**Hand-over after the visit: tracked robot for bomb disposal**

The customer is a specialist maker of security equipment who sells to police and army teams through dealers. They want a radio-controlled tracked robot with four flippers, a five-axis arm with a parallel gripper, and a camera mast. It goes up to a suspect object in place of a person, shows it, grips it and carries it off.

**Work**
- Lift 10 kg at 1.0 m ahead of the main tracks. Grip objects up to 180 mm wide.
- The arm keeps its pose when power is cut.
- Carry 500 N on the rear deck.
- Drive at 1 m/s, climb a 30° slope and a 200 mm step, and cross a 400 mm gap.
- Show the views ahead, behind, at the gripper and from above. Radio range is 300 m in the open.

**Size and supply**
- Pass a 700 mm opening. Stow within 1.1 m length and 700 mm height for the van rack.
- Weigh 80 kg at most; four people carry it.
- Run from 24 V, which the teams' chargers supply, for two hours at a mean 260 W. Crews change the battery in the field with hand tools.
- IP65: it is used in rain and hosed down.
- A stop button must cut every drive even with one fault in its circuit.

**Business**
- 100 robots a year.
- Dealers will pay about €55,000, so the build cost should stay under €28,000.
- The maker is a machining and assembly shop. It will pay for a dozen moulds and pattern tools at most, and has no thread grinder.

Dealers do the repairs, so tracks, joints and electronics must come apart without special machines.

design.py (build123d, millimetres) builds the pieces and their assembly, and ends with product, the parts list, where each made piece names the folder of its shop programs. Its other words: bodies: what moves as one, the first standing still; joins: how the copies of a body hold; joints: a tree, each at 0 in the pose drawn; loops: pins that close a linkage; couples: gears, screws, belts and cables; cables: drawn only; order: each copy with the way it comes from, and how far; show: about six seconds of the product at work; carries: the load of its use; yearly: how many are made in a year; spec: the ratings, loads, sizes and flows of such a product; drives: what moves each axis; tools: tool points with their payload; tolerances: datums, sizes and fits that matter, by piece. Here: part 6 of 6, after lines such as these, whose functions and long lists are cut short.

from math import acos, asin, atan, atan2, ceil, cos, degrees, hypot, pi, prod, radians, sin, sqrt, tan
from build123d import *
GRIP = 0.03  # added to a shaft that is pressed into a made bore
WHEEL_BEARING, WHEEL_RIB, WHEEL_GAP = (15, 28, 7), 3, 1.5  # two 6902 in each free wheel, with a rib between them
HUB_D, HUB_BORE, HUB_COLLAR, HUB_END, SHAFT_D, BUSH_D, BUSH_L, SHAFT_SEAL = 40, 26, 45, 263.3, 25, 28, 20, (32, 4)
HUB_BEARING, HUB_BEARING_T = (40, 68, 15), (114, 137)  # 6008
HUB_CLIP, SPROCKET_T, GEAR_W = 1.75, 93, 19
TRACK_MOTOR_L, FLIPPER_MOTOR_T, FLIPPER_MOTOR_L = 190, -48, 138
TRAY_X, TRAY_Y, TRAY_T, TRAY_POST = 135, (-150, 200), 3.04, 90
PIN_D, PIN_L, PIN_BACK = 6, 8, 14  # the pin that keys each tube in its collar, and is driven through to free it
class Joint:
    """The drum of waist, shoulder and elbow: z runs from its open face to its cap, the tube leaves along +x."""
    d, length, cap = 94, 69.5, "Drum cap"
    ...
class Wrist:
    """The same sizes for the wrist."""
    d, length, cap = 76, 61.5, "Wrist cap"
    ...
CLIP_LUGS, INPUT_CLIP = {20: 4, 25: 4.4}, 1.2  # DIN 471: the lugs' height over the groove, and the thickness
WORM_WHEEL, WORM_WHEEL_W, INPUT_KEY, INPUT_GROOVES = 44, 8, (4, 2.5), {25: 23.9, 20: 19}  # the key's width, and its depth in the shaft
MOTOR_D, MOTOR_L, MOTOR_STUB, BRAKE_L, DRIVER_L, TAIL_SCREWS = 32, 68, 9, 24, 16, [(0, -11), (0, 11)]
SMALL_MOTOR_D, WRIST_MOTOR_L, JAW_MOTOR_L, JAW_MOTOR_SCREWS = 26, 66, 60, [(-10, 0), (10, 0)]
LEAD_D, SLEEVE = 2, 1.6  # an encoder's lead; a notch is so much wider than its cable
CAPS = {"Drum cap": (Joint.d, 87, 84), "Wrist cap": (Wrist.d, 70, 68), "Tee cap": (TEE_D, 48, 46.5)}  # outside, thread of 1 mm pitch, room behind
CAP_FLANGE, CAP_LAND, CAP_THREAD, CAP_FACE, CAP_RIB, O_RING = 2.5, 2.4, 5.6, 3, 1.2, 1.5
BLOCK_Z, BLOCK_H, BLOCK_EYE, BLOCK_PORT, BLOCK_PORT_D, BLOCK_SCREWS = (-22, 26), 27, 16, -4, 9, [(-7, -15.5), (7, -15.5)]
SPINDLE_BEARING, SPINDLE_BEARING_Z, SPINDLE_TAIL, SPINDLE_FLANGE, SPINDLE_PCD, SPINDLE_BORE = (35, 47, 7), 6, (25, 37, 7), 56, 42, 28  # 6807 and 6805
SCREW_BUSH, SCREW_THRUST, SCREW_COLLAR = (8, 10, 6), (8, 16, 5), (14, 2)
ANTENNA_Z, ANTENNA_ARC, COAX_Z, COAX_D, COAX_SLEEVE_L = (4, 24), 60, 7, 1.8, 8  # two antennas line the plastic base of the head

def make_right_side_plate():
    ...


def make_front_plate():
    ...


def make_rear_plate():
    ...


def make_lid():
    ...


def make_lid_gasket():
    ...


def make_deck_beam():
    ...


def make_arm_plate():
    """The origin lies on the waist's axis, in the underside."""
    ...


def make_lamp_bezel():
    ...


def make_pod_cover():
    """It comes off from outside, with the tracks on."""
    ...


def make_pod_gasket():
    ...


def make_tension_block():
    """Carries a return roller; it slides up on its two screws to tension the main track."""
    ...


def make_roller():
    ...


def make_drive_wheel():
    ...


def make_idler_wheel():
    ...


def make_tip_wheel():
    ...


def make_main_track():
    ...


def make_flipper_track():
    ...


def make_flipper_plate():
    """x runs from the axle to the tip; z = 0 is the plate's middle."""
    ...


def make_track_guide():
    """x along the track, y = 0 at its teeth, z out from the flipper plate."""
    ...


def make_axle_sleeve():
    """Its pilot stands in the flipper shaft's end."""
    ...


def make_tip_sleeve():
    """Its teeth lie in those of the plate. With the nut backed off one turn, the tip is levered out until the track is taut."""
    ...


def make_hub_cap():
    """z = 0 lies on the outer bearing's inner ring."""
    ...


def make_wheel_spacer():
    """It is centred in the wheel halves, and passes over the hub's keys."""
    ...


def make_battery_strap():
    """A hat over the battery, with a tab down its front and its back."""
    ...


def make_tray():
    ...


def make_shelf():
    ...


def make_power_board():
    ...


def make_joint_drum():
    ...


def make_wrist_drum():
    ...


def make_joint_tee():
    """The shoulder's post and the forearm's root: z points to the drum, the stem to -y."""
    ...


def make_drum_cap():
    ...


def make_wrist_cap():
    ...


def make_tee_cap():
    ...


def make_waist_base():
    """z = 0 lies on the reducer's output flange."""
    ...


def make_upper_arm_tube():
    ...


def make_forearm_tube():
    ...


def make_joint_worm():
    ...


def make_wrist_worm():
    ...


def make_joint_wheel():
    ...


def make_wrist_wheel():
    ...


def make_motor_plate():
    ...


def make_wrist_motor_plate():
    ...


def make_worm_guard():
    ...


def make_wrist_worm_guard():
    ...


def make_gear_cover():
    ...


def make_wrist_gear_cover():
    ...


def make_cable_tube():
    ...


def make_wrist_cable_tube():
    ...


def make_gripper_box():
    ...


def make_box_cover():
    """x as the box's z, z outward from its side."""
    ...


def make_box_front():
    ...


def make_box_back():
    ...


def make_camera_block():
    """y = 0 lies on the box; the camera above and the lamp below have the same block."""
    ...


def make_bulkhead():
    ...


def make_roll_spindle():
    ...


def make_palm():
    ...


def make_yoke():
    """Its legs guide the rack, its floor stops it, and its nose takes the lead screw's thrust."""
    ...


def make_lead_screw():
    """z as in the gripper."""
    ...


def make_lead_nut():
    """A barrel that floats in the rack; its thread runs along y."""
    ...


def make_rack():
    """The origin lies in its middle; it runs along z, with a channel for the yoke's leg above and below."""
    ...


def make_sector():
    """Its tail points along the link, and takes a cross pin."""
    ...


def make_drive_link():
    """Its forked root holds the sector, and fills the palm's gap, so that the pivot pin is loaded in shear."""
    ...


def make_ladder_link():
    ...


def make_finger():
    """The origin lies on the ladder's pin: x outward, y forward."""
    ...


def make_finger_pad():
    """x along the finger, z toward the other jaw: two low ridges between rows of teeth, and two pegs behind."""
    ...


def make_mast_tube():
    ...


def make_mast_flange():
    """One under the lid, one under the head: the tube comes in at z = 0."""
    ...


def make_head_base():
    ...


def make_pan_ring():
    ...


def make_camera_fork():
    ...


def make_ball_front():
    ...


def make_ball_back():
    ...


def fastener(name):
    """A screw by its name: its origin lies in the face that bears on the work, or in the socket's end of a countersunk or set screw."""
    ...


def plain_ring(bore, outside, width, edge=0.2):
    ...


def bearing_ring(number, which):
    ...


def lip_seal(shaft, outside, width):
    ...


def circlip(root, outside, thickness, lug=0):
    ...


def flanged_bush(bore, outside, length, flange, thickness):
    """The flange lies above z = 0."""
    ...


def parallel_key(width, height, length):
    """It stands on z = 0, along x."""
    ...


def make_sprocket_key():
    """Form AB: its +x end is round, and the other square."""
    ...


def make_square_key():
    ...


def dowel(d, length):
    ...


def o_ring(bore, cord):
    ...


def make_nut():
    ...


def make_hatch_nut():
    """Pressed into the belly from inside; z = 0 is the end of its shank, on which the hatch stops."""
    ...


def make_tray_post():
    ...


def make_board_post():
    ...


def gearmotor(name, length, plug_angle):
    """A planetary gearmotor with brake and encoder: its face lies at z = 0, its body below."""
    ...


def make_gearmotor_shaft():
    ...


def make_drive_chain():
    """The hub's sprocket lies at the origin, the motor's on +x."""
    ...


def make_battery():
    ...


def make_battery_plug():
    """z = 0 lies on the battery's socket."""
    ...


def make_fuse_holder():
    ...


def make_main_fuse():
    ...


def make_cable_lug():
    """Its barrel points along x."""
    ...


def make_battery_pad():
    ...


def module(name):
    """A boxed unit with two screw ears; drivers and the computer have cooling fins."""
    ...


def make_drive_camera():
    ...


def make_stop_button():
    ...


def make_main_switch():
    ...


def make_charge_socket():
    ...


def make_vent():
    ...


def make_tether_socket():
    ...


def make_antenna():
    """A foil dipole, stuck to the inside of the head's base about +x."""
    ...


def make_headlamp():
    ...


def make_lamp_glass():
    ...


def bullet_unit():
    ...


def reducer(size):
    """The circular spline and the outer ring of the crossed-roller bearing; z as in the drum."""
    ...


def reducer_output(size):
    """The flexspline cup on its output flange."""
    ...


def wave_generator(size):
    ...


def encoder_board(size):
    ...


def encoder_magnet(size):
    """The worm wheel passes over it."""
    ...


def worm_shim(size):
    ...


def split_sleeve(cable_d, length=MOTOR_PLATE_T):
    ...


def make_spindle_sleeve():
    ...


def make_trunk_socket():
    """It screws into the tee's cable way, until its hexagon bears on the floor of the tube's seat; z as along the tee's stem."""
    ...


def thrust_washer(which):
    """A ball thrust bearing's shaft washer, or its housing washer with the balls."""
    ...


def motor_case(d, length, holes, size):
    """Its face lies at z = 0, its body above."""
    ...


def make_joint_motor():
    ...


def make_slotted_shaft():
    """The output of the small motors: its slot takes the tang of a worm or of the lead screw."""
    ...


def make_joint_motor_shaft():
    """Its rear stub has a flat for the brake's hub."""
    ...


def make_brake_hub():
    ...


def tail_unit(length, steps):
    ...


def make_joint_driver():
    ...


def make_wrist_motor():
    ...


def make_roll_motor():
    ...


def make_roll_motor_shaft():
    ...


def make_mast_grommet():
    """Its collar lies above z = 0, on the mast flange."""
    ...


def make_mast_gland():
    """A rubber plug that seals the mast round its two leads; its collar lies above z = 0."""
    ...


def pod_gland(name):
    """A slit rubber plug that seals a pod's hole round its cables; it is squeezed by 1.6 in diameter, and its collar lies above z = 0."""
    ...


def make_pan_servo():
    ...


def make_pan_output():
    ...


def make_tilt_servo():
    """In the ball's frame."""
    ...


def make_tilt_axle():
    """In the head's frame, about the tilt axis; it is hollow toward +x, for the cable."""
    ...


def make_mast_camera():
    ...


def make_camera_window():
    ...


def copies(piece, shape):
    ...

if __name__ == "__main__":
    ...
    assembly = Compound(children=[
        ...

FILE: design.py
        *copies("Roller", make_roller()),  # Roller
        *copies("Pod gasket", make_pod_gasket()),  # Pod gasket
        *copies("Pod cover", make_pod_cover()),  # Pod cover
        *copies("Tension block", make_tension_block()),  # Tension block
        *copies("Right side plate", make_right_side_plate()),  # Right side plate
        *copies("Rear plate", make_rear_plate()),  # Rear plate
        *copies("Front plate", make_front_plate()),  # Front plate
        *copies("Lamp bezel", make_lamp_bezel()),  # Lamp bezel
        *copies("Deck beam", make_deck_beam()),  # Deck beam
        *copies("Battery strap", make_battery_strap()),  # Battery strap
        *copies("Tray", make_tray()),  # Tray
        *copies("Shelf", make_shelf()),  # Shelf
        *copies("Power board", make_power_board()),  # Power board
        *copies("Drive wheel", make_drive_wheel()),  # Drive wheel
        *copies("Wheel spacer", make_wheel_spacer()),  # Wheel spacer
        *copies("Main track", make_main_track()),  # Main track
        *copies("Flipper plate", make_flipper_plate()),  # Flipper plate
        *copies("Track guide", make_track_guide()),  # Track guide
        *copies("Axle sleeve", make_axle_sleeve()),  # Axle sleeve
        *copies("Tip sleeve", make_tip_sleeve()),  # Tip sleeve
        *copies("Tip wheel", make_tip_wheel()),  # Tip wheel
        *copies("Hub cap", make_hub_cap()),  # Hub cap
        *copies("Idler wheel", make_idler_wheel()),  # Idler wheel
        *copies("Flipper track", make_flipper_track()),  # Flipper track
        *copies("Lid", make_lid()),  # Lid
        *copies("Mast flange", make_mast_flange()),  # Mast flange
        *copies("Mast tube", make_mast_tube()),  # Mast tube
        *copies("Ball front", make_ball_front()),  # Ball front
        *copies("Ball back", make_ball_back()),  # Ball back
        *copies("Camera fork", make_camera_fork()),  # Camera fork
        *copies("Pan ring", make_pan_ring()),  # Pan ring
        *copies("Head base", make_head_base()),  # Head base
        *copies("Lid gasket", make_lid_gasket()),  # Lid gasket
        *copies("Arm plate", make_arm_plate()),  # Arm plate
        *copies("Joint drum", make_joint_drum()),  # Joint drum
        *copies("Cable tube", make_cable_tube()),  # Cable tube
        *copies("Joint wheel", make_joint_wheel()),  # Joint wheel
        *copies("Joint worm", make_joint_worm()),  # Joint worm
        *copies("Gear cover", make_gear_cover()),  # Gear cover
        *copies("Motor plate", make_motor_plate()),  # Motor plate
        *copies("Worm guard", make_worm_guard()),  # Worm guard
        *copies("Drum cap", make_drum_cap()),  # Drum cap
        *copies("Waist base", make_waist_base()),  # Waist base
        *copies("Joint tee", make_joint_tee()),  # Joint tee
        *copies("Upper arm tube", make_upper_arm_tube()),  # Upper arm tube
        *copies("Tee cap", make_tee_cap()),  # Tee cap
        *copies("Wrist drum", make_wrist_drum()),  # Wrist drum
        *copies("Wrist cable tube", make_wrist_cable_tube()),  # Wrist cable tube
        *copies("Wrist wheel", make_wrist_wheel()),  # Wrist wheel
        *copies("Wrist worm", make_wrist_worm()),  # Wrist worm
        *copies("Wrist gear cover", make_wrist_gear_cover()),  # Wrist gear cover
        *copies("Wrist motor plate", make_wrist_motor_plate()),  # Wrist motor plate
        *copies("Wrist worm guard", make_wrist_worm_guard()),  # Wrist worm guard
        *copies("Wrist cap", make_wrist_cap()),  # Wrist cap
        *copies("Gripper box", make_gripper_box()),  # Gripper box
        *copies("Bulkhead", make_bulkhead()),  # Bulkhead
        *copies("Camera block", make_camera_block()),  # Camera block
        *copies("Box front", make_box_front()),  # Box front
        *copies("Roll spindle", make_roll_spindle()),  # Roll spindle
        *copies("Palm", make_palm()),  # Palm
        *copies("Rack", make_rack()),  # Rack
        *copies("Lead nut", make_lead_nut()),  # Lead nut
        *copies("Lead screw", make_lead_screw()),  # Lead screw
        *copies("Yoke", make_yoke()),  # Yoke
        *copies("Ladder link", make_ladder_link()),  # Ladder link
        *copies("Drive link", make_drive_link()),  # Drive link
        *copies("Sector", make_sector()),  # Sector
        *copies("Finger", make_finger()),  # Finger
        *copies("Finger pad", make_finger_pad()),  # Finger pad
        *copies("Box cover", make_box_cover()),  # Box cover
        *copies("Box back", make_box_back()),  # Box back
        *copies("Forearm tube", make_forearm_tube()),  # Forearm tube
        *copies("Antenna", make_antenna()),  # Antenna
        *copies("Battery", make_battery()),  # Battery
        *copies("Battery pad", make_battery_pad()),  # Battery pad
        *copies("Battery plug", make_battery_plug()),  # Battery plug
        *copies("Bearing 6008 inner", bearing_ring("6008", "inner")),  # Bearing 6008 inner
        *copies("Bearing 6008 outer", bearing_ring("6008", "outer")),  # Bearing 6008 outer
        *copies("Bearing 6805 inner", bearing_ring("6805", "inner")),  # Bearing 6805 inner
        *copies("Bearing 6805 outer", bearing_ring("6805", "outer")),  # Bearing 6805 outer
        *copies("Bearing 6807 inner", bearing_ring("6807", "inner")),  # Bearing 6807 inner
        *copies("Bearing 6807 outer", bearing_ring("6807", "outer")),  # Bearing 6807 outer
        *copies("Bearing 686 inner", bearing_ring("686", "inner")),  # Bearing 686 inner
        *copies("Bearing 686 outer", bearing_ring("686", "outer")),  # Bearing 686 outer
        *copies("Bearing 688 inner", bearing_ring("688", "inner")),  # Bearing 688 inner
        *copies("Bearing 688 outer", bearing_ring("688", "outer")),  # Bearing 688 outer
        *copies("Bearing 6900 inner", bearing_ring("6900", "inner")),  # Bearing 6900 inner
        *copies("Bearing 6900 outer", bearing_ring("6900", "outer")),  # Bearing 6900 outer
        *copies("Bearing 6902 inner", bearing_ring("6902", "inner")),  # Bearing 6902 inner
        *copies("Bearing 6902 outer", bearing_ring("6902", "outer")),  # Bearing 6902 outer
        *copies("Bearing spacer", plain_ring(WHEEL_BEARING[0] + 0.1, 19, WHEEL_RIB)),  # Bearing spacer
        *copies("Board post", make_board_post()),  # Board post
        *copies("Bracket bush", plain_ring(SHAFT_D + 0.1, BUSH_D + 0.08, 10)),  # Bracket bush
        *copies("Brake", tail_unit(BRAKE_L, (14,))),  # Brake
        *copies("Brake hub", make_brake_hub()),  # Brake hub
        *copies("Bus block", module("Bus block")),  # Bus block
        *copies("Cable lug", make_cable_lug()),  # Cable lug
        *copies("Cable sleeve", split_sleeve(Joint.trunk)),  # Cable sleeve
        *copies("Camera window", make_camera_window()),  # Camera window
        *copies("Charge fuse", module("Charge fuse")),  # Charge fuse
        *copies("Charge socket", make_charge_socket()),  # Charge socket
        *copies("Circlip 10", circlip(9.6, 13.3, 1)),  # Circlip 10
        *copies("Circlip 20", circlip(INPUT_GROOVES[20], 23, INPUT_CLIP, CLIP_LUGS[20])),  # Circlip 20
        *copies("Circlip 25", circlip(INPUT_GROOVES[25], 29.5, INPUT_CLIP, CLIP_LUGS[25])),  # Circlip 25
        *copies("Circlip 35", circlip(33, 38.8, 1.5)),  # Circlip 35
        *copies("Circlip 40", circlip(37.5, 46, HUB_CLIP)),  # Circlip 40
        *copies("Computer", module("Computer")),  # Computer
        *copies("Contactor", module("Contactor")),  # Contactor
        *copies("Dowel 4x12", dowel(4, 12)),  # Dowel 4x12
        *copies("Dowel 5x12", dowel(5, 12)),  # Dowel 5x12
        *copies("Dowel 6x16", dowel(6, 16)),  # Dowel 6x16
        *copies("Drive camera", make_drive_camera()),  # Drive camera
        *copies("Drive chain", make_drive_chain()),  # Drive chain

        *copies("Drum cap O-ring", o_ring(CAPS["Drum cap"][1] + 1 - 1.6 * O_RING, O_RING)),  # Drum cap O-ring
        *copies("Encoder board", encoder_board(Joint)),  # Encoder board
        *copies("Encoder magnet", encoder_magnet(Joint)),  # Encoder magnet
        *copies("End washer", plain_ring(5.3, 25, 1.5)),  # End washer
        *copies("Ethernet switch", module("Ethernet switch")),  # Ethernet switch
        *copies("Feed gland", pod_gland("Feed gland")),  # Feed gland
        *copies("Motor gland", pod_gland("Motor gland")),  # Motor gland
        *copies("Hatch nut", make_hatch_nut()),  # Hatch nut
        *copies("Flipper driver", module("Flipper driver")),  # Flipper driver
        *copies("Flipper motor", gearmotor("Flipper motor", FLIPPER_MOTOR_L, 90)),  # Flipper motor
        *copies("Flipper motor shaft", make_gearmotor_shaft()),  # Flipper motor shaft
        *copies("Fuse holder", make_fuse_holder()),  # Fuse holder
        *copies("Gripper camera", bullet_unit()),  # Gripper camera
        *copies("Gripper lamp", bullet_unit()),  # Gripper lamp
        *copies("Hard pin 3x8", dowel(3, 8)),  # Hard pin 3x8
        *copies("Hard pin 5x10", dowel(5, 10)),  # Hard pin 5x10
        *copies("Hard pin 5x28", dowel(5, 28)),  # Hard pin 5x28
        *copies("Hard pin 5x44", dowel(5, 44)),  # Hard pin 5x44
        *copies("Hard pin 6x16", dowel(6, 16)),  # Hard pin 6x16
        *copies("Hard pin 6x60", dowel(6, 60)),  # Hard pin 6x60
        *copies("Headlamp", make_headlamp()),  # Headlamp
        *copies("Hub seal", lip_seal(HUB_COLLAR, HUB_BEARING[1], 7)),  # Hub seal
        *copies("Jaw motor", motor_case(SMALL_MOTOR_D, JAW_MOTOR_L, JAW_MOTOR_SCREWS, 2.5)),  # Jaw motor
        *copies("Jaw motor shaft", make_slotted_shaft()),  # Jaw motor shaft
        *copies("Joint driver", make_joint_driver()),  # Joint driver
        *copies("Joint motor", make_joint_motor()),  # Joint motor
        *copies("Joint motor shaft", make_joint_motor_shaft()),  # Joint motor shaft
        *copies("Key 8x7x22", parallel_key(8, 7, 22)),  # Key 8x7x22
        *copies("Key 8x7x36", parallel_key(8, 7, 36)),  # Key 8x7x36
        *copies("Key 8x7x45", parallel_key(8, 7, 45)),  # Key 8x7x45
        *copies("Lamp glass", make_lamp_glass()),  # Lamp glass
        *copies("Lead sleeve", split_sleeve(LEAD_D)),  # Lead sleeve
        *copies("Main fuse", make_main_fuse()),  # Main fuse
        *copies("Main switch", make_main_switch()),  # Main switch
        *copies("Mast camera", make_mast_camera()),  # Mast camera
        *copies("Mast gland", make_mast_gland()),  # Mast gland
        *copies("Mast grommet", make_mast_grommet()),  # Mast grommet
        *copies("Nut M6", make_nut()),  # Nut M6
        *copies("Pan output", make_pan_output()),  # Pan output
        *copies("Pan servo", make_pan_servo()),  # Pan servo
        *copies("Aerial sleeve", split_sleeve(COAX_D, COAX_SLEEVE_L)),  # Aerial sleeve
        *copies("Spindle sleeve", make_spindle_sleeve()),  # Spindle sleeve
        *copies("Port sleeve", plain_ring(6.5, BLOCK_PORT_D + 2 * GRIP, 14)),  # Port sleeve
        *copies("Post spacer", plain_ring(4.3, 10, TRAY_T)),  # Post spacer
        *copies("Precharge resistor", module("Precharge resistor")),  # Precharge resistor
        *copies("Precharge relay", module("Precharge relay")),  # Precharge relay
        *copies("Precharge fuse", module("Precharge fuse")),  # Precharge fuse
        *copies("Logic fuse", module("Logic fuse")),  # Logic fuse
        *copies("Servo converter", module("Servo converter")),  # Servo converter
        *copies("Radio", module("Radio")),  # Radio
        *copies("Reducer", reducer(Joint)),  # Reducer
        *copies("Reducer output", reducer_output(Joint)),  # Reducer output
        *copies("Roll motor", make_roll_motor()),  # Roll motor
        *copies("Roll motor shaft", make_roll_motor_shaft()),  # Roll motor shaft
        *copies("Screw bush", flanged_bush(SCREW_BUSH[0], SCREW_BUSH[1] + GRIP, SCREW_BUSH[2], 14, 1)),  # Screw bush
        *copies("Shaft bush", plain_ring(SHAFT_D + 0.03, BUSH_D + 0.08, BUSH_L)),  # Shaft bush
        *copies("Shaft seal", lip_seal(SHAFT_D - 0.1, *SHAFT_SEAL)),  # Shaft seal
        *copies("Spindle seal", lip_seal(*SPINDLE_BEARING[:2], 5)),  # Spindle seal
        *copies("Sprocket key", make_sprocket_key()),  # Sprocket key
        *copies("Square key", make_square_key()),  # Square key
        *copies("Stop button", make_stop_button()),  # Stop button
        *copies("Tee cap O-ring", o_ring(CAPS["Tee cap"][1] + 1 - 1.6 * O_RING, O_RING)),  # Tee cap O-ring
        *copies("Tether socket", make_tether_socket()),  # Tether socket
        *copies("Thrust bearing", thrust_washer("housing")),  # Thrust bearing
        *copies("Thrust bearing shaft washer", thrust_washer("shaft")),  # Thrust bearing shaft washer
        *copies("Thrust washer", plain_ring(SHAFT_D + 0.5, HUB_D - 1, 1)),  # Thrust washer
        *copies("Tilt axle", make_tilt_axle()),  # Tilt axle
        *copies("Tilt servo", make_tilt_servo()),  # Tilt servo
        *copies("Track driver", module("Track driver")),  # Track driver
        *copies("Track motor", gearmotor("Track motor", TRACK_MOTOR_L, 180)),  # Track motor
        *copies("Track motor shaft", make_gearmotor_shaft()),  # Track motor shaft
        *copies("Tray post", make_tray_post()),  # Tray post
        *copies("Trunk socket", make_trunk_socket()),  # Trunk socket
        *copies("Tube pin", dowel(PIN_D, PIN_L)),  # Tube pin
        *copies("Vent", make_vent()),  # Vent
        *copies("Washer M6", plain_ring(6.4, 18, 1.6)),  # Washer M6
        *copies("Wave generator", wave_generator(Joint)),  # Wave generator
        *copies("Worm shim", worm_shim(Joint)),  # Worm shim
        *copies("Wrist cable sleeve", split_sleeve(Wrist.trunk)),  # Wrist cable sleeve
        *copies("Wrist cap O-ring", o_ring(CAPS["Wrist cap"][1] + 1 - 1.6 * O_RING, O_RING)),  # Wrist cap O-ring
        *copies("Wrist encoder board", encoder_board(Wrist)),  # Wrist encoder board
        *copies("Wrist encoder magnet", encoder_magnet(Wrist)),  # Wrist encoder magnet
        *copies("Wrist motor", make_wrist_motor()),  # Wrist motor
        *copies("Wrist motor shaft", make_slotted_shaft()),  # Wrist motor shaft
        *copies("Wrist reducer", reducer(Wrist)),  # Wrist reducer
        *copies("Wrist reducer output", reducer_output(Wrist)),  # Wrist reducer output
        *copies("Wrist wave generator", wave_generator(Wrist)),  # Wrist wave generator
        *copies("Wrist worm shim", worm_shim(Wrist)),  # Wrist worm shim
        *copies("Button screw M3x8", fastener("Button screw M3x8")),  # Button screw M3x8
        *copies("Button screw M4x10", fastener("Button screw M4x10")),  # Button screw M4x10
        *copies("Button screw M4x25", fastener("Button screw M4x25")),  # Button screw M4x25
        *copies("Button screw M4x6", fastener("Button screw M4x6")),  # Button screw M4x6
        *copies("Button screw M5x12", fastener("Button screw M5x12")),  # Button screw M5x12
        *copies("Cap screw M2.5x12", fastener("Cap screw M2.5x12")),  # Cap screw M2.5x12
        *copies("Cap screw M2.5x16", fastener("Cap screw M2.5x16")),  # Cap screw M2.5x16
        *copies("Cap screw M2.5x20", fastener("Cap screw M2.5x20")),  # Cap screw M2.5x20
        *copies("Cap screw M2.5x45", fastener("Cap screw M2.5x45")),  # Cap screw M2.5x45
        *copies("Cap screw M3x10", fastener("Cap screw M3x10")),  # Cap screw M3x10
        *copies("Cap screw M3x12", fastener("Cap screw M3x12")),  # Cap screw M3x12
        *copies("Cap screw M3x16", fastener("Cap screw M3x16")),  # Cap screw M3x16
        *copies("Cap screw M3x20", fastener("Cap screw M3x20")),  # Cap screw M3x20
        *copies("Cap screw M3x6", fastener("Cap screw M3x6")),  # Cap screw M3x6
        *copies("Cap screw M3x8", fastener("Cap screw M3x8")),  # Cap screw M3x8
        *copies("Cap screw M4x16", fastener("Cap screw M4x16")),  # Cap screw M4x16
        *copies("Cap screw M4x20", fastener("Cap screw M4x20")),  # Cap screw M4x20
        *copies("Cap screw M5x25", fastener("Cap screw M5x25")),  # Cap screw M5x25
        *copies("Cap screw M5x35", fastener("Cap screw M5x35")),  # Cap screw M5x35
        *copies("Cap screw M6x16", fastener("Cap screw M6x16")),  # Cap screw M6x16
        *copies("Cap screw M6x20", fastener("Cap screw M6x20")),  # Cap screw M6x20
        *copies("Cap screw M6x25", fastener("Cap screw M6x25")),  # Cap screw M6x25
        *copies("Cap screw M6x100", fastener("Cap screw M6x100")),  # Cap screw M6x100
        *copies("Countersunk screw M3x12", fastener("Countersunk screw M3x12")),  # Countersunk screw M3x12
        *copies("Countersunk screw M3x16", fastener("Countersunk screw M3x16")),  # Countersunk screw M3x16
        *copies("Countersunk screw M3x8", fastener("Countersunk screw M3x8")),  # Countersunk screw M3x8
        *copies("Countersunk screw M4x12", fastener("Countersunk screw M4x12")),  # Countersunk screw M4x12
        *copies("Countersunk screw M4x16", fastener("Countersunk screw M4x16")),  # Countersunk screw M4x16
        *copies("Countersunk screw M4x20", fastener("Countersunk screw M4x20")),  # Countersunk screw M4x20
        *copies("Countersunk screw M5x12", fastener("Countersunk screw M5x12")),  # Countersunk screw M5x12
        *copies("Countersunk screw M5x16", fastener("Countersunk screw M5x16")),  # Countersunk screw M5x16
        *copies("Countersunk screw M6x20", fastener("Countersunk screw M6x20")),  # Countersunk screw M6x20
        *copies("Countersunk screw M6x40", fastener("Countersunk screw M6x40")),  # Countersunk screw M6x40
        *copies("Countersunk screw M6x65", fastener("Countersunk screw M6x65")),  # Countersunk screw M6x65
        *copies("Set screw M2.5x5", fastener("Set screw M2.5x5")),  # Set screw M2.5x5
        *copies("Set screw M3x6", fastener("Set screw M3x6")),  # Set screw M3x6
        *copies("Set screw M5x12", fastener("Set screw M5x12")),  # Set screw M5x12
        *copies("Set screw M5x6", fastener("Set screw M5x6")),  # Set screw M5x6
        *copies("Tapping screw 2.9x13", fastener("Tapping screw 2.9x13")),  # Tapping screw 2.9x13
        *copies("Tapping screw 2.9x16", fastener("Tapping screw 2.9x16")),  # Tapping screw 2.9x16
        *copies("Tapping screw 2.9x9.5", fastener("Tapping screw 2.9x9.5")),  # Tapping screw 2.9x9.5
    ])
